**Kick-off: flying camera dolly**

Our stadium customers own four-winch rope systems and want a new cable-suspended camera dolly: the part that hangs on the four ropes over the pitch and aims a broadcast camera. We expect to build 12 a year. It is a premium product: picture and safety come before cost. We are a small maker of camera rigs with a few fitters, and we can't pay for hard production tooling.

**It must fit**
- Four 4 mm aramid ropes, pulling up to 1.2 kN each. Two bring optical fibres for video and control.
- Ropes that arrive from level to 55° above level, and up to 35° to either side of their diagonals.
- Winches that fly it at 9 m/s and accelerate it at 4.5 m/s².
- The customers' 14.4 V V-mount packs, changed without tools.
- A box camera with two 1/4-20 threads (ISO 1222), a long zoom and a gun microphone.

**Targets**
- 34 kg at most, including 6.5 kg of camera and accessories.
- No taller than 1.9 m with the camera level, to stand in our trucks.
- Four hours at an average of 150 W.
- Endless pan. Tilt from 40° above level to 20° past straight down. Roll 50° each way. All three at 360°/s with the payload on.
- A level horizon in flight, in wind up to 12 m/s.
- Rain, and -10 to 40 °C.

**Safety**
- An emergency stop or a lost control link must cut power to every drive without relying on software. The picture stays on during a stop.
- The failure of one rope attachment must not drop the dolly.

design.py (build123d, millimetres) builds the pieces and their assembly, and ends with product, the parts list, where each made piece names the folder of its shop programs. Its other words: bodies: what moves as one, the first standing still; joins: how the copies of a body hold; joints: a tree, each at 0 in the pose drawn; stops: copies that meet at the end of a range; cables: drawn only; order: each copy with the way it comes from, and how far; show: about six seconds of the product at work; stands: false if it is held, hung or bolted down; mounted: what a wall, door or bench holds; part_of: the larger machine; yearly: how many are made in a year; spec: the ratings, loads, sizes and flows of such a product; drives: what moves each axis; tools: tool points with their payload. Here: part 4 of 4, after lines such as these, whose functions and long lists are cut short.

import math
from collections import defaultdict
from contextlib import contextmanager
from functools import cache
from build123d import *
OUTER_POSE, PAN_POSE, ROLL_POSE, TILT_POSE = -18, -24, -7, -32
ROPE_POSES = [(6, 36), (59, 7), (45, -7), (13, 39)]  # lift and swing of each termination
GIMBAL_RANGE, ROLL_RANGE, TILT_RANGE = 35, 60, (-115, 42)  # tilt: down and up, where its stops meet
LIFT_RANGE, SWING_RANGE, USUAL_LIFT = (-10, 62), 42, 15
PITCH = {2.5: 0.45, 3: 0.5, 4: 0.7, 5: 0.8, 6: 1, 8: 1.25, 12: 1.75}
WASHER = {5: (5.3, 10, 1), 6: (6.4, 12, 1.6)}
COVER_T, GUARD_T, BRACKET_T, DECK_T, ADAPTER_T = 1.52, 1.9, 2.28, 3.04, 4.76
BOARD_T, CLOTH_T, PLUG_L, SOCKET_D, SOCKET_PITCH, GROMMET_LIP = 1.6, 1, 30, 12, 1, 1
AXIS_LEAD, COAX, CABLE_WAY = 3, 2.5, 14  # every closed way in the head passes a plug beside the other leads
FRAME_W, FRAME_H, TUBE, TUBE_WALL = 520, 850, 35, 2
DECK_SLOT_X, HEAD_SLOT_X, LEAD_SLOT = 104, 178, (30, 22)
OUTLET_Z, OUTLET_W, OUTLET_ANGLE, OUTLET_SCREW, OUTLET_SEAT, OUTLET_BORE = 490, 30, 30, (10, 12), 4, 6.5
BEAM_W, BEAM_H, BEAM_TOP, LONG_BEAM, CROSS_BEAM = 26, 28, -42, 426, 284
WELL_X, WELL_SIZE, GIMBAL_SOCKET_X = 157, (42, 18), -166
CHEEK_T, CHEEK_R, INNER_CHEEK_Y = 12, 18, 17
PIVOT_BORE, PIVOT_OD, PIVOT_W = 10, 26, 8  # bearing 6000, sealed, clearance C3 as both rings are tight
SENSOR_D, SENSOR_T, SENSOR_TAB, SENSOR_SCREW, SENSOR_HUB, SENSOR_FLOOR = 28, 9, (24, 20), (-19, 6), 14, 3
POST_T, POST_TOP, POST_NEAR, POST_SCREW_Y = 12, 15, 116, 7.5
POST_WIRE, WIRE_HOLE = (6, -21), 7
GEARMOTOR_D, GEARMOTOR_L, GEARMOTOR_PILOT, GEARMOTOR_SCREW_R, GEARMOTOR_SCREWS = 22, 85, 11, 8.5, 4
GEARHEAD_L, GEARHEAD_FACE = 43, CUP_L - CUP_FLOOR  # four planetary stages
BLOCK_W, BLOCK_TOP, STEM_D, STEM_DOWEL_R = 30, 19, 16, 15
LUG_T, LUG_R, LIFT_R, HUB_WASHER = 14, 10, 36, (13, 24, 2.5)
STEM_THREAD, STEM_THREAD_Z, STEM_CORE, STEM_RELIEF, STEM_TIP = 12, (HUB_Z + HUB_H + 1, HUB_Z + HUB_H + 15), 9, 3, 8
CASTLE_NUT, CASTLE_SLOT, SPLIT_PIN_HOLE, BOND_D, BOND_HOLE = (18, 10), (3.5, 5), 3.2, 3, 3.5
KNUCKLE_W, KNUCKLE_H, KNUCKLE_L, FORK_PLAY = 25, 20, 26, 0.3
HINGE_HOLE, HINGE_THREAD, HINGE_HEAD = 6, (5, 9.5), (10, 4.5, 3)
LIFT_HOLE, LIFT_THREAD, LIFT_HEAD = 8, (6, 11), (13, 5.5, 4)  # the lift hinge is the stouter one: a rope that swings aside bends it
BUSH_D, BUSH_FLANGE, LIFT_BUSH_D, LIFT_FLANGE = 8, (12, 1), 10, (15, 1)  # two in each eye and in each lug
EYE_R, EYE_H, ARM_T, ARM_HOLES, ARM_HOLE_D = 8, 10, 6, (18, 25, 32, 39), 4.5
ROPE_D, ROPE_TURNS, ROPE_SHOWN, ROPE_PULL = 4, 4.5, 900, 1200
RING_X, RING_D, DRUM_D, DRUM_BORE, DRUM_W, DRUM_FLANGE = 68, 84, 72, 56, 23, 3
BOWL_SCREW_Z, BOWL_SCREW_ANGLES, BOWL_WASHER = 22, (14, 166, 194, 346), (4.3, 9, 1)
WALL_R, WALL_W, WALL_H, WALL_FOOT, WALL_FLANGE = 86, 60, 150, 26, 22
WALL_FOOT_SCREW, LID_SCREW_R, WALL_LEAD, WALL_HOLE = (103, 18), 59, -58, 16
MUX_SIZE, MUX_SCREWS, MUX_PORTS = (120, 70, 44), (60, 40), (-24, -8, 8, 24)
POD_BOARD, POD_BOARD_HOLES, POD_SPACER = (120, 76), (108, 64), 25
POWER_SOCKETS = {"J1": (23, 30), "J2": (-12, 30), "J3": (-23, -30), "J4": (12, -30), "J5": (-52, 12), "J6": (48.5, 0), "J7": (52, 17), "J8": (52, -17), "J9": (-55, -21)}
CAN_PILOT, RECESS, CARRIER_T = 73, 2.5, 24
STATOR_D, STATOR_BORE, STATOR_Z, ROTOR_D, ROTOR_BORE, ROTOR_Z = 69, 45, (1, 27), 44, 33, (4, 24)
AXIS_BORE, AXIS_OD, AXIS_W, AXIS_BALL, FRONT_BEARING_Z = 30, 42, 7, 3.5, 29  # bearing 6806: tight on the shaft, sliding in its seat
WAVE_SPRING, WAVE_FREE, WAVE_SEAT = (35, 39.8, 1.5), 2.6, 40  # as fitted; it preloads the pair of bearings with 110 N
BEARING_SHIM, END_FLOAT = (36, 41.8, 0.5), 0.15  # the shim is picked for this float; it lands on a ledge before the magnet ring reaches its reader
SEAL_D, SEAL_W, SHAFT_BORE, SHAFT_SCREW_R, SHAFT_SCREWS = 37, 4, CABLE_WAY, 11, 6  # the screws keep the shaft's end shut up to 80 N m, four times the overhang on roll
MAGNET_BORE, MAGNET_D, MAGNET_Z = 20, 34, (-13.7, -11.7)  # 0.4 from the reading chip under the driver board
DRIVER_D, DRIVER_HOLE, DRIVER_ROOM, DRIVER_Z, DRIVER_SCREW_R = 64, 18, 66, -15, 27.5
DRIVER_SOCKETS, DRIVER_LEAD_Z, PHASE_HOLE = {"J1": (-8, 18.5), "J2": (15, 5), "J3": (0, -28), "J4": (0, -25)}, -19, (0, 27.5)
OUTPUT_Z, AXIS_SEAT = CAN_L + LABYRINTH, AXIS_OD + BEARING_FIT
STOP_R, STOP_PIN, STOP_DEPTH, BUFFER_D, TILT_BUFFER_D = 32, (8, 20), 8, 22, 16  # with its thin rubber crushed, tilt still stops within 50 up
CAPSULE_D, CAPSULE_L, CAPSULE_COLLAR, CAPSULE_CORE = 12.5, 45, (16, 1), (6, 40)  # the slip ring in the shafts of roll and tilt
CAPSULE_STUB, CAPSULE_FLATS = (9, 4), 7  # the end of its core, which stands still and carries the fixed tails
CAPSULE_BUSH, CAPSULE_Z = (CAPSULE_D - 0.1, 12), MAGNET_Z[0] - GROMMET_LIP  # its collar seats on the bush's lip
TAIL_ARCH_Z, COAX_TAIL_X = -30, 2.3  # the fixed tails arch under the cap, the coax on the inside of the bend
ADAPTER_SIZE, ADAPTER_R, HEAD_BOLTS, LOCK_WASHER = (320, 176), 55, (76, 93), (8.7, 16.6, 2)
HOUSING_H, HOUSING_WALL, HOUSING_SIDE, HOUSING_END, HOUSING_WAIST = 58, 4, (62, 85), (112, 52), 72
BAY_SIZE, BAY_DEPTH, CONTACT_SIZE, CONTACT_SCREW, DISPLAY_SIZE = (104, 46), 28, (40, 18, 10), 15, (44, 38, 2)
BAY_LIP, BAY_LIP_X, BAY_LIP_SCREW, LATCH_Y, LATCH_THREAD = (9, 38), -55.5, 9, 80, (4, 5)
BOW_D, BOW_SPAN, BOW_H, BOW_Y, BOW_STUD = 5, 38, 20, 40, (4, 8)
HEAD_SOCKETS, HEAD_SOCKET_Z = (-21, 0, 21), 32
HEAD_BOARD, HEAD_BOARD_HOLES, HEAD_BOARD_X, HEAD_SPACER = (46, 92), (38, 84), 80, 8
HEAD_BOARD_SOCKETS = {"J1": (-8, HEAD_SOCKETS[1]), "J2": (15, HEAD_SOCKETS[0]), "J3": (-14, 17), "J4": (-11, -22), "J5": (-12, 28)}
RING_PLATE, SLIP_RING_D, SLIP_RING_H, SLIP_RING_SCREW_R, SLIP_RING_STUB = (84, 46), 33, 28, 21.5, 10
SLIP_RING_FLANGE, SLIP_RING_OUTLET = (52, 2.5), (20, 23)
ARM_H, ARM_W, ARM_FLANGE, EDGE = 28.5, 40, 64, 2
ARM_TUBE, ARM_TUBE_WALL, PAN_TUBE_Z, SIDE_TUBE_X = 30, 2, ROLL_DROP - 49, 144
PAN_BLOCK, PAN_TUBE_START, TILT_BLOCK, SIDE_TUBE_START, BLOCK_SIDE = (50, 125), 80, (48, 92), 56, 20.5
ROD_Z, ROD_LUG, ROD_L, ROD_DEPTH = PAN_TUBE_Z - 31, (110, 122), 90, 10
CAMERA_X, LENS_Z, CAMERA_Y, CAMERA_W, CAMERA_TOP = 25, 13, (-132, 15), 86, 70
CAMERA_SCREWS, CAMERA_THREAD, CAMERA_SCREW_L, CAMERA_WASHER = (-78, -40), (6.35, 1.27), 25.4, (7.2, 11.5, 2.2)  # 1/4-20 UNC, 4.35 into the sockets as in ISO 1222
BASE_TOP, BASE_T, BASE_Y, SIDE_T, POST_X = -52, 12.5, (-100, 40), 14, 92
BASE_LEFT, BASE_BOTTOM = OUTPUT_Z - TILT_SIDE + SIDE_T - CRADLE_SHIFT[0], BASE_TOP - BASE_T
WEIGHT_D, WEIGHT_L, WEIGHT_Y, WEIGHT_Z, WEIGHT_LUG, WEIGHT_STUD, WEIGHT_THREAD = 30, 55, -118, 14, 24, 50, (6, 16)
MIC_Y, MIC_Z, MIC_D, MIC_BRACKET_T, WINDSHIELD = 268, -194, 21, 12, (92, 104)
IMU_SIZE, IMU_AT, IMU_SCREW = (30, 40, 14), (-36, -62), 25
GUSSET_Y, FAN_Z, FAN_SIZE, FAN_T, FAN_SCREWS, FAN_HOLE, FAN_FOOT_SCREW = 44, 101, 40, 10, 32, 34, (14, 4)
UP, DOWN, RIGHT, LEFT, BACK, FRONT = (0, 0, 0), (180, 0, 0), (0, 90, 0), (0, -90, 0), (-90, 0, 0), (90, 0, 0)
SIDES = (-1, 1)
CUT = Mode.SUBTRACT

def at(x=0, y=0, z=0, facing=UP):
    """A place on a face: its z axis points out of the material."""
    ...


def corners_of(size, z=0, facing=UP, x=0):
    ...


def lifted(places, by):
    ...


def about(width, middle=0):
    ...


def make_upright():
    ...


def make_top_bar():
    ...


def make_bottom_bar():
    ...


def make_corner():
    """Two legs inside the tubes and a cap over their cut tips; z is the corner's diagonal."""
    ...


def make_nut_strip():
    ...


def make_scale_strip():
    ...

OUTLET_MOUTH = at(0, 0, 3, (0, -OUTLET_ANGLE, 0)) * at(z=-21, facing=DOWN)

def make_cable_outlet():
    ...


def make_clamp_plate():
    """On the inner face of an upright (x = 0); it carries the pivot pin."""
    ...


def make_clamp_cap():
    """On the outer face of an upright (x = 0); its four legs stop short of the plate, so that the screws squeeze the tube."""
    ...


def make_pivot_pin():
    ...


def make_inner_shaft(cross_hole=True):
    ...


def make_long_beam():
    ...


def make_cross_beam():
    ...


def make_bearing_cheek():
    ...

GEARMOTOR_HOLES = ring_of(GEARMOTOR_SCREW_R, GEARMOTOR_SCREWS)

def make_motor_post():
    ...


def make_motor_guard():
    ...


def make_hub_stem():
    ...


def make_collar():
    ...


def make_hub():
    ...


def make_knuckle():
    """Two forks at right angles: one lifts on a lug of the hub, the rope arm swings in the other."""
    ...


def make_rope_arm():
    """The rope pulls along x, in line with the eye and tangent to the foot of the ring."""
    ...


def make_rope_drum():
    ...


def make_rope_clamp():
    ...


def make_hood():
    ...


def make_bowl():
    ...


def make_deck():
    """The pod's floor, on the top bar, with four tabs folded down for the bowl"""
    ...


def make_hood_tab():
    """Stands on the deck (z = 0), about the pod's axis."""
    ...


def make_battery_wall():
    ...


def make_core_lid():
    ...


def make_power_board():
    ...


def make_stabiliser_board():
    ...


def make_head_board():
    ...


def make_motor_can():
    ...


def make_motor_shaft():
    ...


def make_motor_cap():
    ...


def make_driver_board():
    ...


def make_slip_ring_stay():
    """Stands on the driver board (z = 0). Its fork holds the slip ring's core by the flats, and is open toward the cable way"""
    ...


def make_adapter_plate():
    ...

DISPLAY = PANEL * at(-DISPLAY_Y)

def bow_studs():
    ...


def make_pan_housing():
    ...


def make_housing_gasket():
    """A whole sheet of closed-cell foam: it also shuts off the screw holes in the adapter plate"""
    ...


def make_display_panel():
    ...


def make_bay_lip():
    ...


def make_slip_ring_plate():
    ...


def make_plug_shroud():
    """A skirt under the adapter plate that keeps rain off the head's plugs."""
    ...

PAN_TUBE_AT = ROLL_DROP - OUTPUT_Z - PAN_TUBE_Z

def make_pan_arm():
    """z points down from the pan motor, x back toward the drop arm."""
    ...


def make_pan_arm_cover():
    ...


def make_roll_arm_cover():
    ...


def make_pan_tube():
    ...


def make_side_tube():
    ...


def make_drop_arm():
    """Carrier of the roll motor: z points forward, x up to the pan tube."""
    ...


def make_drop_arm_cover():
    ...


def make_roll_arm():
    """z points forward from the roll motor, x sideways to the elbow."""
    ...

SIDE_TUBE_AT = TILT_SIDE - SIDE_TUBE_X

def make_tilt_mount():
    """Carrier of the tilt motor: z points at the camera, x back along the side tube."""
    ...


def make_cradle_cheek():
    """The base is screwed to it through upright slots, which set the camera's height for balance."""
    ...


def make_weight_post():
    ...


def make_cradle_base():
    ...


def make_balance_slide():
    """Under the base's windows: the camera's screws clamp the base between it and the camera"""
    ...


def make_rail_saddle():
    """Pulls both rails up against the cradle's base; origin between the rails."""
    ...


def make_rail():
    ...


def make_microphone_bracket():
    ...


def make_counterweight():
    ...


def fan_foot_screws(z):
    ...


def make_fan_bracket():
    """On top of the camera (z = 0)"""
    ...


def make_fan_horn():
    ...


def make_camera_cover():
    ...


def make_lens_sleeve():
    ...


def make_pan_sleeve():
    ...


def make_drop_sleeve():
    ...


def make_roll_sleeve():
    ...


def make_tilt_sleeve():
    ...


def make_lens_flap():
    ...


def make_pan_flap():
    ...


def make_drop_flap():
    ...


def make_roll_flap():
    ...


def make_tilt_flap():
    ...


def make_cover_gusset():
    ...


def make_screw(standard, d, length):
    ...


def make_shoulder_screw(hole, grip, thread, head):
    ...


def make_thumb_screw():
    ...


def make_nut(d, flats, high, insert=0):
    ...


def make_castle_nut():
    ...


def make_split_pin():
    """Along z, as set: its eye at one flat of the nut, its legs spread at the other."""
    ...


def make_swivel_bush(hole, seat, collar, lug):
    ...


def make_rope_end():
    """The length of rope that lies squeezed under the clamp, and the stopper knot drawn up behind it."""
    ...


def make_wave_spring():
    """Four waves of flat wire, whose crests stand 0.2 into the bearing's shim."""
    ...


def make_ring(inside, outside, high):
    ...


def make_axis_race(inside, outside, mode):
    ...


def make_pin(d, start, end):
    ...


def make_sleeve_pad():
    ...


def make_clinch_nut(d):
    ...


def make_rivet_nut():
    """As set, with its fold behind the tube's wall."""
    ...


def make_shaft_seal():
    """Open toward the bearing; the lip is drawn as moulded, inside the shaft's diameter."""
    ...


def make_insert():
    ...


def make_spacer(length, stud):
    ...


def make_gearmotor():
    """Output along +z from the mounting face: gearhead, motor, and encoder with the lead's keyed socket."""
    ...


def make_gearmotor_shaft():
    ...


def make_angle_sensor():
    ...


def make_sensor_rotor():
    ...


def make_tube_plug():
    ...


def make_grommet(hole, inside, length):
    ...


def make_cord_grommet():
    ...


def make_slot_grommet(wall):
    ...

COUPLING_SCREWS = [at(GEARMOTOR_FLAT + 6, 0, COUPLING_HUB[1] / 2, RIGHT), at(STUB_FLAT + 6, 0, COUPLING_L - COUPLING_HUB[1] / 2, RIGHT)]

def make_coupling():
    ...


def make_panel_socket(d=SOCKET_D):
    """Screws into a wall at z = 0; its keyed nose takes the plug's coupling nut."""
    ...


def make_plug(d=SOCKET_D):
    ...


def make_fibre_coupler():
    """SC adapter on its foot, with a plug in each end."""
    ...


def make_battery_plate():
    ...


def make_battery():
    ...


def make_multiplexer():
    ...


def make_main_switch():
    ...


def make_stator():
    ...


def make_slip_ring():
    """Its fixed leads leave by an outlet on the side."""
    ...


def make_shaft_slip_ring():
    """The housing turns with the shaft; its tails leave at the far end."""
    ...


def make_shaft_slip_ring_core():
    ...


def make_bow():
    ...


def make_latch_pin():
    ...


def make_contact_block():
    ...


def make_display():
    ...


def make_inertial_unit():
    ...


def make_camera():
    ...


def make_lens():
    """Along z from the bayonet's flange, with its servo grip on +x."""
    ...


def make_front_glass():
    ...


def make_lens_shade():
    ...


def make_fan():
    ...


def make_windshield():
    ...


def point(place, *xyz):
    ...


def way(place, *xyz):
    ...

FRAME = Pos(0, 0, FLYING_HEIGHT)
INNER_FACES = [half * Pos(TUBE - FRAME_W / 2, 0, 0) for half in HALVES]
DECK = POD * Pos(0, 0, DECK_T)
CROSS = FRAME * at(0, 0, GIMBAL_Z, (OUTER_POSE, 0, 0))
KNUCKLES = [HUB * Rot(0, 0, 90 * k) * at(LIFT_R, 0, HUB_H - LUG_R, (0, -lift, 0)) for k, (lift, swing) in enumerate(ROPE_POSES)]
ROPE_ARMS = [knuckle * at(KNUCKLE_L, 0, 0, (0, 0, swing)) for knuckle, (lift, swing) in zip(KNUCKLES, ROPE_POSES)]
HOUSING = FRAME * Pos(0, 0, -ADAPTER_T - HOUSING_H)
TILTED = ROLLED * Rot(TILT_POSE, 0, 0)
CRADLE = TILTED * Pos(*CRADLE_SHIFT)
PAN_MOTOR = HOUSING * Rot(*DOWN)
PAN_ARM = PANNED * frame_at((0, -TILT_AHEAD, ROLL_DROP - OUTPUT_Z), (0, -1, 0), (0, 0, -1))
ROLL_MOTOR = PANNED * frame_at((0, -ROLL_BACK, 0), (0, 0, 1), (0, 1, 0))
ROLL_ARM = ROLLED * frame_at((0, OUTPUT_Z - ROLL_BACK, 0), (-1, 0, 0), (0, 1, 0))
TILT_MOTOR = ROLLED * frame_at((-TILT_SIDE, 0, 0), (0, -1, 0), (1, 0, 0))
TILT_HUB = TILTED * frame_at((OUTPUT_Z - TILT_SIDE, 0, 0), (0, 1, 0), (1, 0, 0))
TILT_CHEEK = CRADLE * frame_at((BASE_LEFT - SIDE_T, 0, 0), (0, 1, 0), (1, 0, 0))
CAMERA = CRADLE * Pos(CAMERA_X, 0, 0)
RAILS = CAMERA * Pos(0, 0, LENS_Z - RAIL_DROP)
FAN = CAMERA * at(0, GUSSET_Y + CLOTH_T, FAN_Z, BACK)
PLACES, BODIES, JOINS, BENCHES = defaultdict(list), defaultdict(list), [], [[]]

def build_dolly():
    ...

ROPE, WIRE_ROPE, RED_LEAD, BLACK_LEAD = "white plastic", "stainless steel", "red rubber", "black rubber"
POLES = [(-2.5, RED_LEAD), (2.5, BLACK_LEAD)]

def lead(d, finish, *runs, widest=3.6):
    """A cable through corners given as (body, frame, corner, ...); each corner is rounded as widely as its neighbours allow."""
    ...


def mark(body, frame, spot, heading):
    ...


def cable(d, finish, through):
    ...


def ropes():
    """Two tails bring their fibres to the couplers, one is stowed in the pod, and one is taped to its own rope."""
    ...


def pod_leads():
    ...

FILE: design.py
def frame_leads():
    low, high, edge = POD_SPACER + BOARD_T + 3, 2 * (POD_SPACER + BOARD_T) + 3, POD_BOARD[0] / 2 - 2
    port, top = MUX_SIZE[0] / 2 + 6, WALL_H + BRACKET_T + MUX_SIZE[2] - 12
    side, bar, socket = (FRAME_W - TUBE) / 2, FRAME_H - TUBE / 2, BEAM_TOP - BEAM_H / 2
    outlet = INNER_FACES[0] * Pos(0, 0, OUTLET_Z) * OUTLET_MOUTH
    gimbal = lead(5, BLACK_LEAD, ("frame", DECK, (-edge, 0, high), (4 - DECK_SLOT_X, 0, high)), ("frame", FRAME, (4 - DECK_SLOT_X, 0, bar), (-side, 0, bar)),
                  ("frame", outlet, (0, 0, -56), (0, 0, 18)), widest=6)
    gimbal["through"] += [mark("frame", FRAME, (-200, 45, 300), (0, 0.4, -1)), mark("cross", CROSS, (GIMBAL_SOCKET_X - 10, 105, socket + 35), (0.2, 0, -1)),
                          mark("cross", CROSS, (GIMBAL_SOCKET_X, BEAM_W / 2 + PLUG_L, socket), (0, -1, 0))]
    leads = [gimbal]
    for d, finish, y, x, source, plug in ((4, "yellow rubber", -5, DECK_SLOT_X, (port, MUX_PORTS[2], top), HEAD_SOCKETS[0]),
                                          (5.5, BLACK_LEAD, 0, DECK_SLOT_X - 6, (*POWER_SOCKETS["J6"], low), HEAD_SOCKETS[1]),
                                          (3.5, "green rubber", 5, DECK_SLOT_X, (port, MUX_PORTS[3], top), HEAD_SOCKETS[2])):
        leads.append(lead(d, finish, ("frame", DECK, source, (x, *source[1:])),
                          ("frame", FRAME, (x, y, bar), (side, y, bar), (side, y, TUBE / 2), (HEAD_SLOT_X - 6, y, TUBE / 2)),
                          ("frame", HOUSING, (HEAD_SLOT_X - 6, y * 1.4, HEAD_SOCKET_Z), (HOUSING_END[0] + PLUG_L, plug, HEAD_SOCKET_Z)), widest=6))
    x, y, top = ADAPTER_SIZE[0] / 2 + 6, TUBE / 2 + 5, HOUSING_H + ADAPTER_T + TUBE + 4
    half = [(HOUSING_END[0] + BOW_H, BOW_Y - BOW_D / 2, HOUSING_H / 2), (x - 16, y, HOUSING_H / 2 + 12), (x, y, HOUSING_H / 2 + 12), (x, y, top)]
    tether = lead(BOND_D, WIRE_ROPE, ("frame", HOUSING, *half, *[(a, -b, c) for a, b, c in half[::-1]]))  # the head's safety wire, from bow to bow over the bar
    return leads + [tether]


def gimbal_leads():
    """The tails of the socket in the long beam go through the posts' wire holes and plug into each gearmotor and angle sensor."""
    (y, z), socket = POST_WIRE, GEARMOTOR_L - GEARHEAD_FACE - 3
    near, far, under, well = POST_NEAR + POST_T - socket, POST_NEAR + socket, -1 - GEARMOTOR_D / 2, BEAM_TOP - BEAM_H / 2
    plug, back = CHEEK_T + SENSOR_T + 3, BEAM_W / 2 - 9
    starts = [(2.5, [(-near, 0, under), (-near, y, z + 1.5)], y, z + 1.5),
              (2.5, [(near, 0, under), (near, 0, z - 12), (-near, 0, z - 12), (16 - POST_NEAR, -y, z - 1.5)], -y, z - 1.5),
              (2.5, [(0, far, under), (-y, far, z), (-y, 80, z), (-80, y, z - 1.5)], y, z - 1.5),
              (2.5, [(0, -far, under), (-y, -far, z), (-y, -80, z), (-80, -y, z + 1.5)], -y, z + 1.5),
              (1.8, [(0, INNER_CHEEK_Y + plug, SENSOR_SCREW[0]), (0, 56, z), (-30, 56, z), (-90, y + 1.8, z)], y + 1.8, z)]
    leads = [lead(d, BLACK_LEAD, ("cross", CROSS, *start, (10 - WELL_X, b, c), (10 - WELL_X, b / 2, well + c - z), (GIMBAL_SOCKET_X, back, well + c - z)))
             for d, start, b, c in starts]
    outer = [(plug - LONG_BEAM / 2, 0, SENSOR_SCREW[0]), (GIMBAL_SOCKET_X - 8, -5, z), (GIMBAL_SOCKET_X, -5, well), (GIMBAL_SOCKET_X, back, well)]
    return leads + [lead(1.8, BLACK_LEAD, ("cross", CROSS, *outer))]


def to_driver(y=0):
    """From the rim of a driver's room into its supply socket, which has 16 mm free in front of its mouth."""
    x, side = DRIVER_SOCKETS["J1"]
    return (DRIVER_D / 2 - 6, y, DRIVER_LEAD_Z), (x + 20, -side, DRIVER_LEAD_Z), (x, -side, DRIVER_LEAD_Z)


def to_core(y, tail):
    """From the rim of a driver's room, over its parts, down to a tail's place on the core of the shaft's slip ring."""
    over, stub = TAIL_ARCH_Z + tail[0], CAPSULE_Z - CAPSULE_COLLAR[1] - CAPSULE_STUB[1]
    return (DRIVER_D / 2 - 5, y, DRIVER_LEAD_Z), (15, y, over), (*tail, over), (*tail, stub)


def arm_leads():
    """The leads to roll driver, tilt driver, inertial unit and camera. Each stays on one link and ends at the next slip ring, so that none is twisted."""
    channel, box, beside, rear = ARM_H - 4, BASE_BOTTOM - IMU_SIZE[2] / 2, IMU_AT[1] + 10, CAMERA_Y[0] - 8
    outlet = CAPSULE_Z + CAPSULE_L - OUTPUT_Z
    roll, tilt, camera, video = (AXIS_LEAD * k for k in (1.45, 0.5, -0.5, -1.45))
    tails = {tilt: (0, -tilt), camera: (0, -camera), video: (COAX_TAIL_X, 0)}

    def to_roll(y):
        return [("pan arm", PAN_ARM, (0, 0.8 * y, -OUTPUT_Z - 5), (0, y, channel), (PAN_BLOCK[0] - 4, y, channel), (PAN_TUBE_START - 12, y, PAN_TUBE_AT + 5), (PAN_BLOCK[1], y, PAN_TUBE_AT)),
                ("pan arm", ROLL_MOTOR, (PAN_TUBE_Z, -y, DRIVER_LEAD_Z))]

    def to_tilt(y):
        u = -y - AXIS_LEAD / 2
        return [("roll arm", ROLL_ARM, (0, u, outlet), (0, u, channel), (SIDE_TUBE_X, u, channel - 3)), ("roll arm", TILT_MOTOR, (120, -u, SIDE_TUBE_AT), (80, -u, DRIVER_LEAD_Z))]

    def to_cradle(y, down_to):
        u = y + AXIS_LEAD / 2
        return [("cradle", TILT_HUB, (0, -u, outlet), (0, -u, SIDE_T + 12)), ("cradle", TILT_CHEEK, (beside + u, -28 - u, SIDE_T + 12), (beside + u, down_to, SIDE_T + 12))]
    # The tails of two slip rings meet in keyed in-line plugs, 75 ohm for the coax, under the drop arm's cover and in the side tube behind its plug; they are not drawn
    return [lead(AXIS_LEAD, BLACK_LEAD, *to_roll(roll), ("pan arm", ROLL_MOTOR, *to_driver(-roll))),
            *[lead(d, BLACK_LEAD, *to_roll(y), ("pan arm", ROLL_MOTOR, *to_core(-y, tails[y]))) for d, y in ((AXIS_LEAD, tilt), (AXIS_LEAD, camera), (COAX, video))],
            lead(AXIS_LEAD, BLACK_LEAD, *to_tilt(tilt), ("roll arm", TILT_MOTOR, *to_driver(AXIS_LEAD))),
            *[lead(d, BLACK_LEAD, *to_tilt(y), ("roll arm", TILT_MOTOR, *to_core(y + AXIS_LEAD / 2, tails[y]))) for d, y in ((AXIS_LEAD, camera), (COAX, video))],
            lead(AXIS_LEAD, BLACK_LEAD, *to_cradle(camera, box), ("cradle", CRADLE, (IMU_AT[0] - IMU_SIZE[0] / 2, beside, box))),
            lead(COAX, BLACK_LEAD, *to_cradle(video, box - 5), ("cradle", CAMERA, (-80, rear, box - 5), (0, rear, box - 5), (0, rear, -37))),
            lead(4.5, "yellow rubber", ("cradle", CRADLE, (IMU_AT[0] + 10, IMU_AT[1] - IMU_SIZE[1] / 2, box), (IMU_AT[0] + 10, BASE_Y[0] - 8, box)),
                 ("cradle", CAMERA, (-24, rear, box), (-24, rear, -37)))]


def head_leads():
    inside, plugged = HOUSING_END[0] - 8, HOUSING_WALL + HEAD_SPACER + BOARD_T + 5
    outlet, ring = SLIP_RING_OUTLET[0], CARRIER_T + DECK_T + SLIP_RING_OUTLET[1]
    J1, J2, J3, J4, J5 = [(HEAD_BOARD_X + x, y) for x, y in HEAD_BOARD_SOCKETS.values()]
    wires = [(1.8, finish, x, "J3") for x, finish in (*POLES, (0, "yellow rubber"))] + [(0.8, "white rubber", x, "J4") for x in about(3.6)]  # phases and thermistor
    stators = [lead(d, finish, (body, motor, (x, -DRIVER_SOCKETS[pads][1], STATOR_Z[0]), (x, -DRIVER_SOCKETS[pads][1], DRIVER_Z)))
               for body, motor in (("frame", PAN_MOTOR), ("pan arm", ROLL_MOTOR), ("roll arm", TILT_MOTOR)) for d, finish, x, pads in wires]
    return stators + arm_leads() + [
        *[lead(2.4, finish, ("frame", HOUSING, (inside, y, HEAD_SOCKET_Z), (inside - 8, y, HEAD_SOCKET_Z), (J1[0] + 14, y, ring - 2), (J1[0], y, ring - 2), (J1[0], y, plugged)))
          for middle, finish in POLES for y in about(2.5, J1[1] + middle)],
        lead(3, "yellow rubber", ("frame", HOUSING, (inside, J2[1], HEAD_SOCKET_Z), (*J2, HEAD_SOCKET_Z), (*J2, plugged))),
        lead(COAX, "green rubber", ("frame", HOUSING, (inside, HEAD_SOCKETS[2], HEAD_SOCKET_Z), (94, HEAD_SOCKETS[2], HEAD_SOCKET_Z), (80, HEAD_SOCKETS[2], ring + 2), (outlet, 4, ring))),
        lead(AXIS_LEAD, BLACK_LEAD, ("frame", HOUSING, (*J3, plugged), (*J3, ring - 5), (50, 0, ring - 5)), ("frame", PAN_MOTOR, (50, 0, DRIVER_LEAD_Z), *to_driver())),
        lead(5, BLACK_LEAD, ("frame", HOUSING, (*J4, plugged), (*J4, ring), (outlet, -3, ring))),
        lead(2.5, "white rubber", ("frame", HOUSING, (*J5, plugged), (*J5, ring), (-70, J5[1], ring)), ("frame", HOUSING * DISPLAY, (0, 0, -18), (0, 0, -DISPLAY_SIZE[2]))),
        lead(3, BLACK_LEAD, ("cradle", CAMERA, (CAMERA_W / 2, 0, LENS_Z), (74, 0, LENS_Z), (74, CAMERA_Y[1] + 42, LENS_Z))),
        *[lead(2, finish, ("cradle", CAMERA, (x, -14, CAMERA_TOP), (x, -14, FAN_Z)), ("cradle", FAN, (x, 0, 0))) for x, finish in POLES],
        cable(3.5, BLACK_LEAD, [mark("cradle", CAMERA, (0, MIC_Y - 24, MIC_Z), (0, -1, 0)), mark("cradle", CAMERA, (-50, MIC_Y - 42, MIC_Z - 12), (-1, 0, 0)),
                                mark("cradle", CAMERA, (-100, MIC_Y - 20, MIC_Z + 30), (0, 0.3, 1)), mark("cradle", RAILS, (-12, MIC_Y - 14, -26), (0.5, 0, 1)),
                                mark("cradle", RAILS, (0, MIC_Y - 50, 8), (0, -1, 0)), mark("cradle", CAMERA, (0, BASE_Y[1] + 20, BASE_TOP + 8), (0, -1, 0)),
                                mark("cradle", CAMERA, (0, CAMERA_Y[1], BASE_TOP + 8), (0, -1, 0))]),
    ]


def copies(piece, shape):
    return [place * shape for place in PLACES[piece]]


build_dolly()

if __name__ == "__main__":
    assembly = Compound(children=[
        *copies("Upright", make_upright()),  # Upright
        *copies("Top bar", make_top_bar()),  # Top bar
        *copies("Bottom bar", make_bottom_bar()),  # Bottom bar
        *copies("Corner", make_corner()),  # Corner
        *copies("Nut strip", make_nut_strip()),  # Nut strip
        *copies("Scale strip", make_scale_strip()),  # Scale strip
        *copies("Cable outlet", make_cable_outlet()),  # Cable outlet
        *copies("Clamp plate", make_clamp_plate()),  # Clamp plate
        *copies("Clamp cap", make_clamp_cap()),  # Clamp cap
        *copies("Pivot pin", make_pivot_pin()),  # Pivot pin
        *copies("Inner shaft", make_inner_shaft()),  # Inner shaft
        *copies("Long beam", make_long_beam()),  # Long beam
        *copies("Cross beam", make_cross_beam()),  # Cross beam
        *copies("Bearing cheek", make_bearing_cheek()),  # Bearing cheek
        *copies("Motor post", make_motor_post()),  # Motor post
        *copies("Motor guard", make_motor_guard()),  # Motor guard
        *copies("Hub stem", make_hub_stem()),  # Hub stem
        *copies("Collar", make_collar()),  # Collar
        *copies("Hub", make_hub()),  # Hub
        *copies("Knuckle", make_knuckle()),  # Knuckle
        *copies("Rope arm", make_rope_arm()),  # Rope arm
        *copies("Rope drum", make_rope_drum()),  # Rope drum
        *copies("Rope clamp", make_rope_clamp()),  # Rope clamp
        *copies("Hood", make_hood()),  # Hood
        *copies("Bowl", make_bowl()),  # Bowl
        *copies("Deck", make_deck()),  # Deck
        *copies("Hood tab", make_hood_tab()),  # Hood tab
        *copies("Battery wall", make_battery_wall()),  # Battery wall
        *copies("Core lid", make_core_lid()),  # Core lid
        *copies("Power board", make_power_board()),  # Power board
        *copies("Stabiliser board", make_stabiliser_board()),  # Stabiliser board
        *copies("Head board", make_head_board()),  # Head board
        *copies("Driver board", make_driver_board()),  # Driver board
        *copies("Motor can", make_motor_can()),  # Motor can
        *copies("Motor shaft", make_motor_shaft()),  # Motor shaft
        *copies("Motor cap", make_motor_cap()),  # Motor cap
        *copies("Adapter plate", make_adapter_plate()),  # Adapter plate
        *copies("Pan housing", make_pan_housing()),  # Pan housing
        *copies("Housing gasket", make_housing_gasket()),  # Housing gasket
        *copies("Display panel", make_display_panel()),  # Display panel
        *copies("Bay lip", make_bay_lip()),  # Bay lip
        *copies("Slip ring plate", make_slip_ring_plate()),  # Slip ring plate
        *copies("Plug shroud", make_plug_shroud()),  # Plug shroud
        *copies("Pan arm", make_pan_arm()),  # Pan arm
        *copies("Pan arm cover", make_pan_arm_cover()),  # Pan arm cover
        *copies("Pan tube", make_pan_tube()),  # Pan tube
        *copies("Drop arm", make_drop_arm()),  # Drop arm
        *copies("Drop arm cover", make_drop_arm_cover()),  # Drop arm cover
        *copies("Roll arm", make_roll_arm()),  # Roll arm
        *copies("Roll arm cover", make_roll_arm_cover()),  # Roll arm cover
        *copies("Side tube", make_side_tube()),  # Side tube
        *copies("Tilt mount", make_tilt_mount()),  # Tilt mount
        *copies("Cradle cheek", make_cradle_cheek()),  # Cradle cheek
        *copies("Weight post", make_weight_post()),  # Weight post
        *copies("Cradle base", make_cradle_base()),  # Cradle base
        *copies("Balance slide", make_balance_slide()),  # Balance slide
        *copies("Rail saddle", make_rail_saddle()),  # Rail saddle
        *copies("Rail", make_rail()),  # Rail
        *copies("Microphone bracket", make_microphone_bracket()),  # Microphone bracket
        *copies("Counterweight", make_counterweight()),  # Counterweight
        *copies("Fan bracket", make_fan_bracket()),  # Fan bracket
        *copies("Fan horn", make_fan_horn()),  # Fan horn
        *copies("Camera cover", make_camera_cover()),  # Camera cover
        *copies("Lens sleeve", make_lens_sleeve()),  # Lens sleeve
        *copies("Pan sleeve", make_pan_sleeve()),  # Pan sleeve
        *copies("Drop sleeve", make_drop_sleeve()),  # Drop sleeve
        *copies("Roll sleeve", make_roll_sleeve()),  # Roll sleeve
        *copies("Tilt sleeve", make_tilt_sleeve()),  # Tilt sleeve
        *copies("Cover gusset", make_cover_gusset()),  # Cover gusset
        *copies("Lens flap", make_lens_flap()),  # Lens flap
        *copies("Pan flap", make_pan_flap()),  # Pan flap
        *copies("Drop flap", make_drop_flap()),  # Drop flap
        *copies("Roll flap", make_roll_flap()),  # Roll flap
        *copies("Tilt flap", make_tilt_flap()),  # Tilt flap
        *copies("Slip ring stay", make_slip_ring_stay()),  # Slip ring stay
        *copies("Cap screw M2.5x8", make_screw("ISO4762", 2.5, 8)),  # Cap screw M2.5x8
        *copies("Cap screw M3x10", make_screw("ISO4762", 3, 10)),  # Cap screw M3x10
        *copies("Cap screw M3x20", make_screw("ISO4762", 3, 20)),  # Cap screw M3x20
        *copies("Cap screw M4x12", make_screw("ISO4762", 4, 12)),  # Cap screw M4x12
        *copies("Cap screw M4x20", make_screw("ISO4762", 4, 20)),  # Cap screw M4x20
        *copies("Cap screw M4x30", make_screw("ISO4762", 4, 30)),  # Cap screw M4x30
        *copies("Cap screw M4x45", make_screw("ISO4762", 4, 45)),  # Cap screw M4x45
        *copies("Cap screw M5x20", make_screw("ISO4762", 5, 20)),  # Cap screw M5x20
        *copies("Cap screw M8x20", make_screw("ISO4762", 8, 20)),  # Cap screw M8x20
        *copies("Button screw M2.5x6", make_screw("ISO7380", 2.5, 6)),  # Button screw M2.5x6
        *copies("Button screw M3x6", make_screw("ISO7380", 3, 6)),  # Button screw M3x6
        *copies("Button screw M3x8", make_screw("ISO7380", 3, 8)),  # Button screw M3x8
        *copies("Button screw M3x10", make_screw("ISO7380", 3, 10)),  # Button screw M3x10
        *copies("Button screw M3x12", make_screw("ISO7380", 3, 12)),  # Button screw M3x12
        *copies("Button screw M3x16", make_screw("ISO7380", 3, 16)),  # Button screw M3x16
        *copies("Button screw M4x8", make_screw("ISO7380", 4, 8)),  # Button screw M4x8
        *copies("Button screw M4x10", make_screw("ISO7380", 4, 10)),  # Button screw M4x10
        *copies("Button screw M4x12", make_screw("ISO7380", 4, 12)),  # Button screw M4x12
        *copies("Button screw M4x30", make_screw("ISO7380", 4, 30)),  # Button screw M4x30
        *copies("Button screw M5x16", make_screw("ISO7380", 5, 16)),  # Button screw M5x16
        *copies("Button screw M6x12", make_screw("ISO7380", 6, 12)),  # Button screw M6x12
        *copies("Countersunk screw M5x16", make_screw("ISO10642", 5, 16)),  # Countersunk screw M5x16
        *copies("Set screw M4x6", make_screw("ISO4026", 4, 6)),  # Set screw M4x6

        *copies("Hinge bolt", make_shoulder_screw(HINGE_HOLE, KNUCKLE_H, HINGE_THREAD, HINGE_HEAD)),  # Hinge bolt
        *copies("Lift bolt", make_shoulder_screw(LIFT_HOLE, KNUCKLE_W, LIFT_THREAD, LIFT_HEAD)),  # Lift bolt
        *copies("Camera screw", make_screw("ISO4762", CAMERA_THREAD[0], CAMERA_SCREW_L)),  # Camera screw
        *copies("Thumb screw", make_thumb_screw()),  # Thumb screw
        *copies("Lock nut M5", make_nut(5, 8, 4.7, 1.5)),  # Lock nut M5
        *copies("Lock nut M6", make_nut(6, 10, 5.2, 1.8)),  # Lock nut M6
        *copies("Nut M4", make_nut(4, 7, 3.2)),  # Nut M4
        *copies("Nut M6", make_nut(6, 10, 5.2)),  # Nut M6
        *copies("Castle nut", make_castle_nut()),  # Castle nut
        *copies("Split pin", make_split_pin()),  # Split pin
        *copies("Clinch nut M3", make_clinch_nut(3)),  # Clinch nut M3
        *copies("Clinch nut M4", make_clinch_nut(4)),  # Clinch nut M4
        *copies("Rivet nut", make_rivet_nut()),  # Rivet nut
        *copies("Insert", make_insert()),  # Insert
        *copies("Washer M5", make_ring(*WASHER[5])),  # Washer M5
        *copies("Washer M6", make_ring(*WASHER[6])),  # Washer M6
        *copies("Lock washer", make_ring(*LOCK_WASHER)),  # Lock washer
        *copies("Camera washer", make_ring(*CAMERA_WASHER)),  # Camera washer
        *copies("Wave spring", make_wave_spring()),  # Wave spring
        *copies("Bearing shim", make_ring(*BEARING_SHIM)),  # Bearing shim
        *copies("Hub washer", make_ring(*HUB_WASHER)),  # Hub washer
        *copies("Bowl washer", make_ring(*BOWL_WASHER)),  # Bowl washer
        *copies("Sleeve pad", make_sleeve_pad()),  # Sleeve pad
        *copies("Cross pin", make_pin(4, 0, BLOCK_W)),  # Cross pin
        *copies("Hub dowel", make_pin(4, 0, 28)),  # Hub dowel
        *copies("Shaft dowel", make_pin(3, 0, 10)),  # Shaft dowel
        *copies("Stop pin", make_pin(STOP_PIN[0], 0, STOP_PIN[1])),  # Stop pin
        *copies("Stop buffer", make_ring(STOP_PIN[0] - 0.4, BUFFER_D, STOP_PIN[1] - STOP_DEPTH)),  # Stop buffer
        *copies("Tilt buffer", make_ring(STOP_PIN[0] - 0.4, TILT_BUFFER_D, STOP_PIN[1] - STOP_DEPTH)),  # Tilt buffer
        *copies("Swivel bush", make_swivel_bush(HINGE_HOLE, BUSH_D, BUSH_FLANGE, EYE_H)),  # Swivel bush
        *copies("Lift bush", make_swivel_bush(LIFT_HOLE, LIFT_BUSH_D, LIFT_FLANGE, LUG_T)),  # Lift bush
        *copies("Rope end", make_rope_end()),  # Rope end
        *copies("Balance rod", make_pin(6, -ROD_L, 0)),  # Balance rod
        *copies("Weight stud", make_pin(6, -WEIGHT_STUD, 0)),  # Weight stud
        *copies("Long spacer", make_spacer(POD_SPACER, 6)),  # Long spacer
        *copies("Short spacer", make_spacer(HEAD_SPACER, 4)),  # Short spacer
        *copies("Pivot bearing outer ring", make_ring(15.2, PIVOT_OD, PIVOT_W)),  # Pivot bearing outer ring
        *copies("Pivot bearing inner ring", make_ring(PIVOT_BORE, 15.1, PIVOT_W)),  # Pivot bearing inner ring
        *copies("Axis bearing outer ring", make_axis_race(33.9, AXIS_OD, CUT)),  # Axis bearing outer ring
        *copies("Axis bearing inner ring", make_axis_race(AXIS_BORE, 33.8, Mode.ADD)),  # Axis bearing inner ring
        *copies("Shaft seal", make_shaft_seal()),  # Shaft seal
        *copies("Gearmotor", make_gearmotor()),  # Gearmotor
        *copies("Gearmotor shaft", make_gearmotor_shaft()),  # Gearmotor shaft
        *copies("Slip coupling", make_coupling()),  # Slip coupling
        *copies("Angle sensor", make_angle_sensor()),  # Angle sensor
        *copies("Angle sensor rotor", make_sensor_rotor()),  # Angle sensor rotor
        *copies("Stator", make_stator()),  # Stator
        *copies("Rotor", make_ring(ROTOR_BORE, ROTOR_D, ROTOR_Z[1] - ROTOR_Z[0])),  # Rotor
        *copies("Encoder magnet", make_ring(MAGNET_BORE, MAGNET_D, MAGNET_Z[1] - MAGNET_Z[0])),  # Encoder magnet
        *copies("Slip ring", make_slip_ring()),  # Slip ring
        *copies("Slip ring rotor", make_pin(SLIP_RING_STUB, -22, 16)),  # Slip ring rotor
        *copies("Slip ring bush", make_grommet(SHAFT_BORE, SLIP_RING_STUB - 0.3, 8)),  # Slip ring bush
        *copies("Shaft slip ring", make_shaft_slip_ring()),  # Shaft slip ring
        *copies("Shaft slip ring core", make_shaft_slip_ring_core()),  # Shaft slip ring core
        *copies("Shaft slip ring bush", make_grommet(SHAFT_BORE, *CAPSULE_BUSH)),  # Shaft slip ring bush
        *copies("Gimbal socket", make_panel_socket()),  # Gimbal socket
        *copies("Gimbal plug", make_plug()),  # Gimbal plug
        *copies("Head socket", make_panel_socket()),  # Head socket
        *copies("Head plug", make_plug()),  # Head plug
        *copies("Fibre coupler", make_fibre_coupler()),  # Fibre coupler
        *copies("Battery plate", make_battery_plate()),  # Battery plate
        *copies("Battery", make_battery()),  # Battery
        *copies("Fibre multiplexer", make_multiplexer()),  # Fibre multiplexer
        *copies("Main switch", make_main_switch()),  # Main switch
        *copies("Bay contact block", make_contact_block()),  # Bay contact block
        *copies("Display", make_display()),  # Display
        *copies("Guard bow", make_bow()),  # Guard bow
        *copies("Latch pin", make_latch_pin()),  # Latch pin
        *copies("Tube plug", make_tube_plug()),  # Tube plug
        *copies("Wire grommet", make_grommet(WIRE_HOLE, WIRE_HOLE - 1.2, POST_T)),  # Wire grommet
        *copies("Wall grommet", make_grommet(WALL_HOLE, WALL_HOLE - 3, BRACKET_T)),  # Wall grommet
        *copies("Cord grommet", make_cord_grommet()),  # Cord grommet
        *copies("Slot grommet", make_slot_grommet(TUBE_WALL)),  # Slot grommet
        *copies("Deck grommet", make_slot_grommet(6)),  # Deck grommet
        *copies("Inertial unit", make_inertial_unit()),  # Inertial unit
        *copies("Camera", make_camera()),  # Camera
        *copies("Lens", make_lens()),  # Lens
        *copies("Front glass", make_front_glass()),  # Front glass
        *copies("Lens shade", make_lens_shade()),  # Lens shade
        *copies("Fan", make_fan()),  # Fan
        *copies("Microphone", make_pin(MIC_D, -24, 90)),  # Microphone
        *copies("Windshield", make_windshield()),  # Windshield
    ])

AL6061, AL7075, AL5052, AL6063, STAINLESS = "aluminium 6061-T6", "aluminium 7075-T6", "aluminium 5052-H32", "aluminium 6063-T6", "stainless steel 303"
BLACK, GREY, RED, BRIGHT, WHITE = "#1c1c20 anodised aluminium", "#303134 anodised aluminium", "#d8341c anodised aluminium", "anodised aluminium", "#eeeeea anodised aluminium"
STEEL, SHELL, NYLON, CLOTH, GREY_CLOTH, MASK = "stainless steel", "#2a2c30 plastic", "#202124 plastic", "#1e1f23 fabric", "#303034 fabric", "green plastic"


def made(piece, material, finish):
    return {piece: {"folder": piece.lower().replace(" ", "_"), "material": material, "finish": finish}}


def unit(name, finish, grams, *threads, **more):
    return {"bought": name, "finish": finish, "grams": grams, **({"threads": [t for some in threads for t in some]} if threads else {}), **more}


def threads(places, d, depth, pitch=None, male=False):
    return [{"male": male, "d": d, "pitch": pitch or PITCH[d], "from": point(place), "to": point(place, 0, 0, -depth)} for place in places]


def hinge(name, on, moves, place, axis, limits=None, pose=0, **more):
    ends = {"range": [limit - pose for limit in limits]} if limits else {}
    return {"name": name, "type": "hinge", "on": on, "moves": moves, "at": point(place), "axis": way(place, *axis), **ends, **more}


def ropes_lowered(but=0):
    """A termination has its whole range once its steep neighbours have come down."""
    return {f"rope lift {k}": USUAL_LIFT - lift for k, (lift, swing) in enumerate(ROPE_POSES, 1) if lift > USUAL_LIFT and k != but}


STANDARDS = {"Cap": "ISO4762", "Button": "ISO7380", "Countersunk": "ISO10642", "Set": "ISO4026"}
SOCKET_THREADS = threads([at()], SOCKET_D, 8, SOCKET_PITCH, True) + threads([at(z=10)], SOCKET_D, 7, SOCKET_PITCH, True)
PLUG_THREAD = threads([at(z=10)], SOCKET_D, 6, SOCKET_PITCH)
GEARMOTOR = "sealed DC servo motor 22 mm, 12 V 14 W, geared 300:1 to 3 N m, with encoder and keyed socket"
ANGLE_SENSOR = "sealed absolute angle encoder for a through shaft of 8 mm with a flat, 3.3 V, with keyed socket"
TORQUE_MOTOR = "frameless brushless torque motor 69 x 18 with thermistor, 14.4 V 40 W, 1.25 N m, 2.5 N m at 5 A"
AXIS_BEARING = "ball bearing 6806-2RZ C3, 30 x 42 x 7"
SLIP_RING = "capsule slip ring 33 mm with side outlet, 6 x 6 A, 2 signal ways and one 75 ohm coaxial way"
SHAFT_SLIP_RING = "capsule slip ring 12.5 mm with collar and flatted stub, 18 x 2 A and one 75 ohm coaxial way"
ZOOM_LENS = "wide zoom lens, B4 bayonet with clamp ring, servo grip and shade"

product = {
    "name": "Cable camera dolly",
    "yearly": 12,
    "part_of": "four-winch stadium cable camera system",
    "stands": False,
    "mounted": ["Hub-1"],  # nothing is bolted down: the hub hangs on the four ropes, by their terminations
    "pieces": {
        **made("Upright", AL6063, BLACK),
        **made("Top bar", AL6063, BLACK),
        **made("Bottom bar", AL6063, BLACK),
        **made("Corner", AL6061, BLACK),
        **made("Nut strip", AL6061, BRIGHT),
        **made("Scale strip", AL5052, WHITE),
        **made("Cable outlet", "PA12", NYLON),
        **made("Clamp plate", AL6061, BLACK),
        **made("Clamp cap", AL6061, BLACK),
        **made("Pivot pin", STAINLESS, STEEL),
        **made("Inner shaft", STAINLESS, STEEL),
        **made("Long beam", AL7075, BLACK),
        **made("Cross beam", AL7075, BLACK),
        **made("Bearing cheek", AL7075, BLACK),
        **made("Motor post", AL6061, BLACK),
        **made("Motor guard", AL5052, BLACK),
        **made("Hub stem", STAINLESS, STEEL),
        **made("Collar", AL6061, RED),
        **made("Hub", AL7075, BLACK),
        **made("Knuckle", AL7075, BRIGHT),
        **made("Rope arm", AL7075, BRIGHT),
        **made("Rope drum", AL7075, BRIGHT),
        **made("Rope clamp", AL7075, BRIGHT),
        **made("Hood", "ASA", SHELL),
        **made("Bowl", "ASA", SHELL),
        **made("Deck", AL5052, BLACK),
        **made("Hood tab", AL5052, BRIGHT),
        **made("Battery wall", AL5052, BRIGHT),
        **made("Core lid", AL5052, BRIGHT),
        **made("Power board", "FR4", MASK),
        **made("Stabiliser board", "FR4", MASK),
        **made("Head board", "FR4", MASK),
        **made("Driver board", "FR4", MASK),
        **made("Motor can", AL6061, GREY),
        **made("Motor shaft", STAINLESS, STEEL),
        **made("Motor cap", AL6061, GREY),
        **made("Adapter plate", AL6061, BLACK),
        **made("Pan housing", AL6061, BLACK),
        **made("Slip ring plate", AL5052, BRIGHT),
        **made("Plug shroud", "PA12", NYLON),
        **made("Pan arm", AL6061, GREY),
        **made("Pan arm cover", AL5052, GREY),
        **made("Pan tube", AL6061, GREY),
        **made("Drop arm", AL6061, GREY),
        **made("Drop arm cover", AL5052, GREY),
        **made("Roll arm", AL6061, GREY),
        **made("Roll arm cover", AL5052, GREY),
        **made("Side tube", AL6061, GREY),
        **made("Tilt mount", AL6061, GREY),
        **made("Cradle cheek", AL6061, BLACK),
        **made("Weight post", AL6061, BLACK),
        **made("Cradle base", AL6061, BLACK),
        **made("Rail saddle", AL6061, BLACK),
        **made("Rail", AL6061, BLACK),
        **made("Microphone bracket", AL6061, BLACK),
        **made("Counterweight", STAINLESS, STEEL),
        **made("Fan bracket", AL5052, BLACK),
        **made("Fan horn", "PA12", NYLON),
        **made("Camera cover", "fabric", CLOTH),
        **made("Lens sleeve", "fabric", CLOTH),
        **made("Pan sleeve", "fabric", GREY_CLOTH),
        **made("Drop sleeve", "fabric", GREY_CLOTH),
        **made("Roll sleeve", "fabric", GREY_CLOTH),
        **made("Tilt sleeve", "fabric", GREY_CLOTH),
        **made("Cover gusset", "fabric", CLOTH),
        **made("Lens flap", "fabric", CLOTH),
        **made("Pan flap", "fabric", GREY_CLOTH),
        **made("Drop flap", "fabric", GREY_CLOTH),
        **made("Roll flap", "fabric", GREY_CLOTH),
        **made("Tilt flap", "fabric", GREY_CLOTH),
        **made("Housing gasket", "foam", "black rubber"),
        **made("Display panel", AL5052, BLACK),
        **made("Bay lip", AL5052, GREY),
        **made("Balance slide", AL6061, BLACK),
        **made("Slip ring stay", AL6061, BRIGHT),
        **{name: {"bought": f"{STANDARDS[name.split()[0]]} {name.split()[-1]}", "finish": STEEL} for name in PLACES if " screw M" in name},
        "Lock nut M5": {"bought": "ISO7040 M5", "finish": STEEL},
        "Lock nut M6": {"bought": "ISO7040 M6", "finish": STEEL},
        "Nut M4": {"bought": "ISO4032 M4", "finish": STEEL},
        "Nut M6": {"bought": "ISO4032 M6", "finish": STEEL},
        "Clinch nut M3": {"bought": "CLINCH M3"},
        "Clinch nut M4": {"bought": "CLINCH M4"},
        "Insert": {"bought": "INSERT M3x4"},
        "Washer M5": {"bought": "ISO7089 M5", "finish": STEEL},
        "Washer M6": {"bought": "ISO7089 M6", "finish": STEEL},
        "Hub washer": {"bought": "ISO7089 M12", "finish": STEEL},
        "Stop pin": {"bought": "ISO2338 8x20"},
        "Cross pin": {"bought": "ISO2338 4x30"},
        "Hub dowel": {"bought": "ISO2338 4x28"},
        "Shaft dowel": {"bought": "ISO2338 3x10"},
        "Balance rod": {"bought": f"ROD M6x{ROD_L}", "finish": STEEL},
        "Weight stud": {"bought": f"ROD M6x{WEIGHT_STUD}", "finish": STEEL},
        "Pivot bearing outer ring": {"bought": "BEARING 6000"},
        "Pivot bearing inner ring": {"bought": "BEARING 6000"},
        "Axis bearing outer ring": unit(AXIS_BEARING, "steel", 17),
        "Axis bearing inner ring": unit(AXIS_BEARING, "steel", 9),
        "Hinge bolt": unit("shoulder screw 6 x 20 with M5 thread, class 12.9, plated", STEEL, 8, threads([at(z=-KNUCKLE_H)], *HINGE_THREAD, male=True)),
        "Lift bolt": unit("shoulder screw 8 x 25 with M6 thread, class 12.9, plated", STEEL, 17, threads([at(z=-KNUCKLE_W)], *LIFT_THREAD, male=True)),
        "Rivet nut": unit("rivet nut M3 with a small countersunk head", STEEL, 1, threads([at(z=-TUBE_WALL - 1.5)], 3, 4.5), set=True),
        "Lock washer": unit("wedge-locking washer pair 8.7 x 16.6 x 2", STEEL, 2),
        "Camera washer": unit("wedge-locking washer pair 7.2 x 11.5 x 2.2", STEEL, 1),
        "Wave spring": unit(f"bearing preload wave washer for a {WAVE_SEAT} mm seat, {WAVE_FREE} high when free, 110 N at {WAVE_SPRING[2]}", STEEL, 1, flexible=True),
        "Bearing shim": unit("shim washer for a 42 mm seat, 36 x 41.8 x 0.5, stainless spring steel", STEEL, 1.4),
        "Castle nut": unit("castle nut DIN 979 M12", STEEL, 11, threads([at(z=CASTLE_NUT[1])], STEM_THREAD, CASTLE_NUT[1])),
        "Split pin": unit("split pin ISO 1234, 3.2 x 25", STEEL, 1.5, set=True),
        "Swivel bush": unit("flanged plain bush 6 x 8 x 6, stainless steel with a self-lubricating liner, for 250 MPa", STEEL, 1.4),
        "Lift bush": unit("flanged plain bush 8 x 10 x 8, stainless steel with a self-lubricating liner, for 250 MPa", STEEL, 2.5),
        "Rope end": unit("end of the 4 mm aramid rope, with its stopper knot", ROPE, 1.5, material="fabric"),
        "Stop buffer": unit("rubber buffer sleeve 7.6 x 22 x 12, 90 Shore A", "black rubber", 5, material="rubber NBR"),
        "Tilt buffer": unit("rubber buffer sleeve 7.6 x 16 x 12, 90 Shore A", "black rubber", 2, material="rubber NBR"),
        "Guard bow": unit("bow handle of 5 mm rod with two M4 studs, 38 apart", STEEL, 13, threads(bow_studs(), *BOW_STUD, male=True)),
        "Latch pin": unit("plunger M4 with a sprung pin", STEEL, 0.7, threads([at()], *LATCH_THREAD, male=True)),
        "Bowl washer": unit("rubber washer 4.3 x 9 x 1", "black rubber", 0.1, material="rubber EPDM"),
        "Sleeve pad": unit("hook-and-loop coin 25 mm, one half self-adhesive, one to sew on", "black fabric", 1, material="felt"),
        "Camera screw": unit("socket cap screw 1/4-20 x 1", STEEL, 8, threads([at()], CAMERA_THREAD[0], CAMERA_SCREW_L, CAMERA_THREAD[1], True)),
        "Thumb screw": unit("knurled thumb screw M4 x 8, with a nylon locking patch", "black plastic", 4, threads([at()], 4, 8, male=True)),
        "Long spacer": unit("hexagon spacer M3 x 25, male and female", "brass", 5, threads([at()], 3, 6, male=True), threads([at(z=POD_SPACER)], 3, 5.5)),
        "Short spacer": unit("hexagon spacer M3 x 8, male and female", "brass", 1, threads([at()], 3, 4, male=True), threads([at(z=HEAD_SPACER)], 3, 5.5)),
        "Shaft seal": unit("shaft seal G 30 x 37 x 4", "black rubber", 2, material="rubber NBR"),
        "Tube plug": unit("ribbed tube plug for 30 x 2", "black plastic", 6, material="TPE"),
        "Wire grommet": unit("push-in sleeve grommet for a 7 mm hole", "black rubber", 0.2, material="TPE"),
        "Wall grommet": unit("push-in grommet for a 16 mm hole", "black rubber", 0.3, material="TPE"),
        "Cord grommet": unit("strain-relief grommet for a 5 mm cable", "black rubber", 0.6, material="TPE"),
        "Slot grommet": unit("push-in oblong grommet for a 30 x 22 slot, 2 deep", "black rubber", 1, material="TPE"),
        "Deck grommet": unit("push-in oblong grommet for a 30 x 22 slot, 6 deep", "black rubber", 1.5, material="TPE"),
        "Slip ring bush": unit("flanged rubber bush 9.7 x 14 x 8", "black rubber", 0.8, material="rubber NBR"),
        "Shaft slip ring bush": unit("flanged rubber bush 12.4 x 14 x 12", "black rubber", 0.7, material="rubber NBR"),
        "Gearmotor": unit(GEARMOTOR, "#55565a paint", 165, threads(GEARMOTOR_HOLES, 2.5, 5.5)),
        "Gearmotor shaft": unit(GEARMOTOR, STEEL, 6),
        "Slip coupling": unit("slip coupling with an Oldham disc, 34 x 38, flatted bores 6 and 8, set to 4 N m", BLACK, 110,
                              threads(lifted(COUPLING_SCREWS[:1], 8), 4, 13.5), threads(lifted(COUPLING_SCREWS[1:], 0.5), 4, 6)),
        "Angle sensor": unit(ANGLE_SENSOR, "black plastic", 10),
        "Angle sensor rotor": unit(ANGLE_SENSOR, "black plastic", 2),
        "Stator": unit(TORQUE_MOTOR, "copper", 265),
        "Rotor": unit(TORQUE_MOTOR, "steel", 85),
        "Encoder magnet": unit("two-track nonius magnet ring 34 x 20 x 2, 32 and 31 pole pairs", "#444444 plastic", 7),
        "Slip ring": unit(SLIP_RING, "black plastic", 50),
        "Slip ring rotor": unit(SLIP_RING, "black plastic", 15),
        "Shaft slip ring": unit(SHAFT_SLIP_RING, "black plastic", 10),
        "Shaft slip ring core": unit(SHAFT_SLIP_RING, "black plastic", 5),
        "Gimbal socket": unit("keyed panel socket M12, 17 pins, IP68, potted, with six plugged tails", "nickel", 14, SOCKET_THREADS),
        "Gimbal plug": unit("keyed cable plug M12, 17 pins", "black plastic", 16, PLUG_THREAD),
        "Head socket": unit("sealed keyed panel socket M12, with L-coded 4 x 16 A, data or coaxial insert", "nickel", 14, SOCKET_THREADS),
        "Head plug": unit("keyed cable plug M12, with L-coded 4 x 16 A, data or coaxial insert", "nickel", 22, PLUG_THREAD),
        "Fibre coupler": unit("SC fibre adapter with foot and two plugs", "#2f7fc4 plastic", 12),
        "Battery plate": unit("V-mount battery plate with spring latch and top release, 12 A", "black plastic", 130),
        "Battery": unit("V-mount lithium-ion battery 14.4 V 260 Wh, with protection circuit and thermistor", "#34353a plastic", 1450),
        "Fibre multiplexer": unit("fibre multiplexer for video, Ethernet and CAN, with a fail-safe stop contact, 14.4 V 12 W", "black paint", 450, threads(corners_of(MUX_SCREWS, facing=DOWN), 3, 6)),
        "Main switch": unit("snap-in rocker switch 24 V 20 A", "red plastic", 6),
        "Bay contact block": unit("two-pole contact block of the head's empty pack bay", "#e6e0d2 plastic", 10),
        "Display": unit("sealed display module 52 x 40, 3.3 V 0.2 W", "#5a5560 plastic", 15),
        "Inertial unit": unit("inertial sensor unit with CAN and supply pass-through, 14.4 V 1 W", BLACK, 40),
        "Camera": unit("box camera, 2/3 inch, B4 bayonet with clamp ring, 14.4 V 35 W", "#4a4c50 paint", 2400,
                       threads([at(0, y, BASE_TOP, DOWN) for y in CAMERA_SCREWS], CAMERA_THREAD[0], 9, CAMERA_THREAD[1]), threads(fan_foot_screws(CAMERA_TOP), 4, 8)),
        "Lens": unit(ZOOM_LENS, "black paint", 1800),
        "Front glass": unit(ZOOM_LENS, "#1a2433 plastic", 90, material="glass"),
        "Lens shade": unit(ZOOM_LENS, "black plastic", 110),
        "Fan": unit("fan 40 x 10, 14.4 V 1 W", "black plastic", 18),
        "Microphone": unit("short gun microphone 21 mm", "black paint", 80),
        "Windshield": unit("fur windshield for a 21 mm microphone", "#3a3a3c fabric", 45, material="foam"),
    },
    "bodies": dict(BODIES),
    "joins": JOINS,
    "joints": [
        hinge("gimbal outer", "frame", "cross", CROSS, (1, 0, 0), about(2 * GIMBAL_RANGE), OUTER_POSE),
        hinge("gimbal inner", "cross", "hub", CROSS, (0, 1, 0), about(2 * GIMBAL_RANGE)),
        hinge("pan", "frame", "pan arm", HOUSING, (0, 0, 1)),
        hinge("roll", "pan arm", "roll arm", ROLL_MOTOR, (0, 0, 1), about(2 * ROLL_RANGE), ROLL_POSE),
        # From stop to stop; the controller is set to 40 up and 110 down. The long lens clears shroud, housing and arms from 50 up to 135 down, at every pan and roll
        hinge("tilt", "roll arm", "cradle", TILT_MOTOR, (0, 0, 1), TILT_RANGE, TILT_POSE),
        # Free swivels: the pull of each rope sets their angles, and they have no stops of their own.
        *[hinge(f"rope lift {k}", "hub", f"knuckle {k}", place, (0, -1, 0), LIFT_RANGE, pose[0], holds_by="load", after=ropes_lowered(k))
          for k, (place, pose) in enumerate(zip(KNUCKLES, ROPE_POSES), 1)],
        *[hinge(f"rope swing {k}", f"knuckle {k}", f"termination {k}", place, (0, 0, 1), about(2 * SWING_RANGE), pose[1], holds_by="load", after=ropes_lowered())
          for k, (place, pose) in enumerate(zip(ROPE_ARMS, ROPE_POSES), 1)],
    ],
    "stops": [*[{"joint": "roll", "at": s * ROLL_RANGE - ROLL_POSE, "between": ["Roll arm-1", f"Stop buffer-{k}"]} for k, s in enumerate(SIDES, 1)],
              *[{"joint": "tilt", "at": limit - TILT_POSE, "between": ["Cradle cheek-1", "Tilt buffer-1"]} for limit in TILT_RANGE]],
    # A gearmotor gives 15 mN m an ampere through 300:1 at 56%: 3 N m at its rated 1.2 A, and 3.75 at its bridge's limit of 1.5 A.
    # Each gimbal axis has two gearmotors, one at each end, and is rated as the pair; only the first is named
    "drives": [
        {"joint": "gimbal outer", "by": ["Gearmotor-1", "Gearmotor shaft-1"], "rated": 6, "peak": 7.5, "speed": 120},
        {"joint": "gimbal inner", "by": ["Gearmotor-3", "Gearmotor shaft-3"], "rated": 6, "peak": 7.5, "speed": 120},
        # The head's top speed; with this payload roll reaches about 300 before it must brake.
        *[{"joint": name, "by": [f"Stator-{k}", f"Rotor-{k}"], "rated": 1.25, "peak": 2.5, "speed": 360} for k, name in enumerate(("pan", "roll", "tilt"), 1)],
    ],
    "tools": [{"on": "Cradle base-1", "at": point(TILTED), "payload_kg": 6.5}],  # the camera and its accessories, as drawn, are this payload
    # One rail, 14.4 V (12 to 16.8), from four packs of 12 A, each with a 15 A fuse and an ideal diode on the power board: 7 to 10 A in use, 25 A for under a second.
    # The main switch carries 4 A: camera, multiplexer and the coils of the relays K1 and K2 (16 A), through which all drives are fed.
    # The stop buttons are on the ground. The coils' current passes the multiplexer's stop contact, which opens on a stop or a dark fibre, so no controller is needed to cut the drives.
    #   K1, F1, 15 A: head drives, 7.5 A rated and 15 A at peak; two cores of the black lead in the right upright, 16 A plug, head board.
    #     There each axis has a 5 A fuse and a lead of its own with an 8.5 A plug; roll and tilt each have two 6 A ways of the pan's slip ring. The CAN wires in each lead end in a small plug beside it.
    #     Each driver measures its three phase currents, holds them to 5 A and trips at 7; it reads its supply, its nonius ring and the stator's thermistor. The stator's leads are soldered.
    #   K2, F2, 8 A: stabiliser board with four bridges limited to 1.5 A; one lead in the left upright carries the four motors' pairs, and a motor encoder and the angle sensor of each axis.
    #   F3, 2 A: fibre multiplexer; the yellow lead is the head's data, the green one its video.
    #   F4, 5 A: the other two cores of the black lead and two ways of the pan's slip ring to inertial unit, camera, lens, fan and microphone, 3 A in all; the video stays on in a stop.
    #     The camera's coax passes the 75 ohm way of each of the three slip rings.
    #   F9, 0.5 A: the lead to the stop contact and both coils, 0.08 A.
    # The slip rings in the shafts of roll and tilt have ways of 2 A: four for each pole of F4 and two for its CAN wires; roll's also has three for each pole of the tilt driver and two for its CAN wires.
    # Stabiliser, head and driver boards each step down to their own 3.3 V, 0.1 A. No axis of the dolly has a brake. The ropes end in the air, toward the corner pulleys.
    "cables": ropes() + pod_leads() + frame_leads() + gimbal_leads() + head_leads(),
    "order": BENCHES[0],
    "show": [
        {"move": {"pan": 110, "tilt": 28, "roll": 10, "gimbal outer": 18, "rope lift 2": -30, "rope lift 3": -20}, "seconds": 1.4},
        {"move": {"pan": 190, "tilt": -10, "roll": 24, "gimbal inner": 14, "rope lift 1": 20, "rope lift 4": 14}, "seconds": 1.2},
        {"move": {"pan": 250, "tilt": -55, "roll": -8, "gimbal inner": -14, "gimbal outer": 26, "rope swing 1": -24, "rope swing 4": -30}, "seconds": 1.6},
        {"move": {"pan": 360, "tilt": 0, "roll": 0, "gimbal inner": 0, "gimbal outer": 0, "rope swing 1": 0, "rope swing 4": 0,
                  **{f"rope lift {k}": 0 for k in range(1, 5)}}, "seconds": 1.8},
    ],
    "spec": {"grams": 34000, "volts": 14.4, "watts": 150, "run_hours": 4,
             "loads": [{"on": f"Rope drum-{k}", "newtons": ROPE_PULL, "way": way(arm, 1, 0, 0), "at": point(arm, RING_X, 0, 0)} for k, arm in enumerate(ROPE_ARMS, 1)]},
}
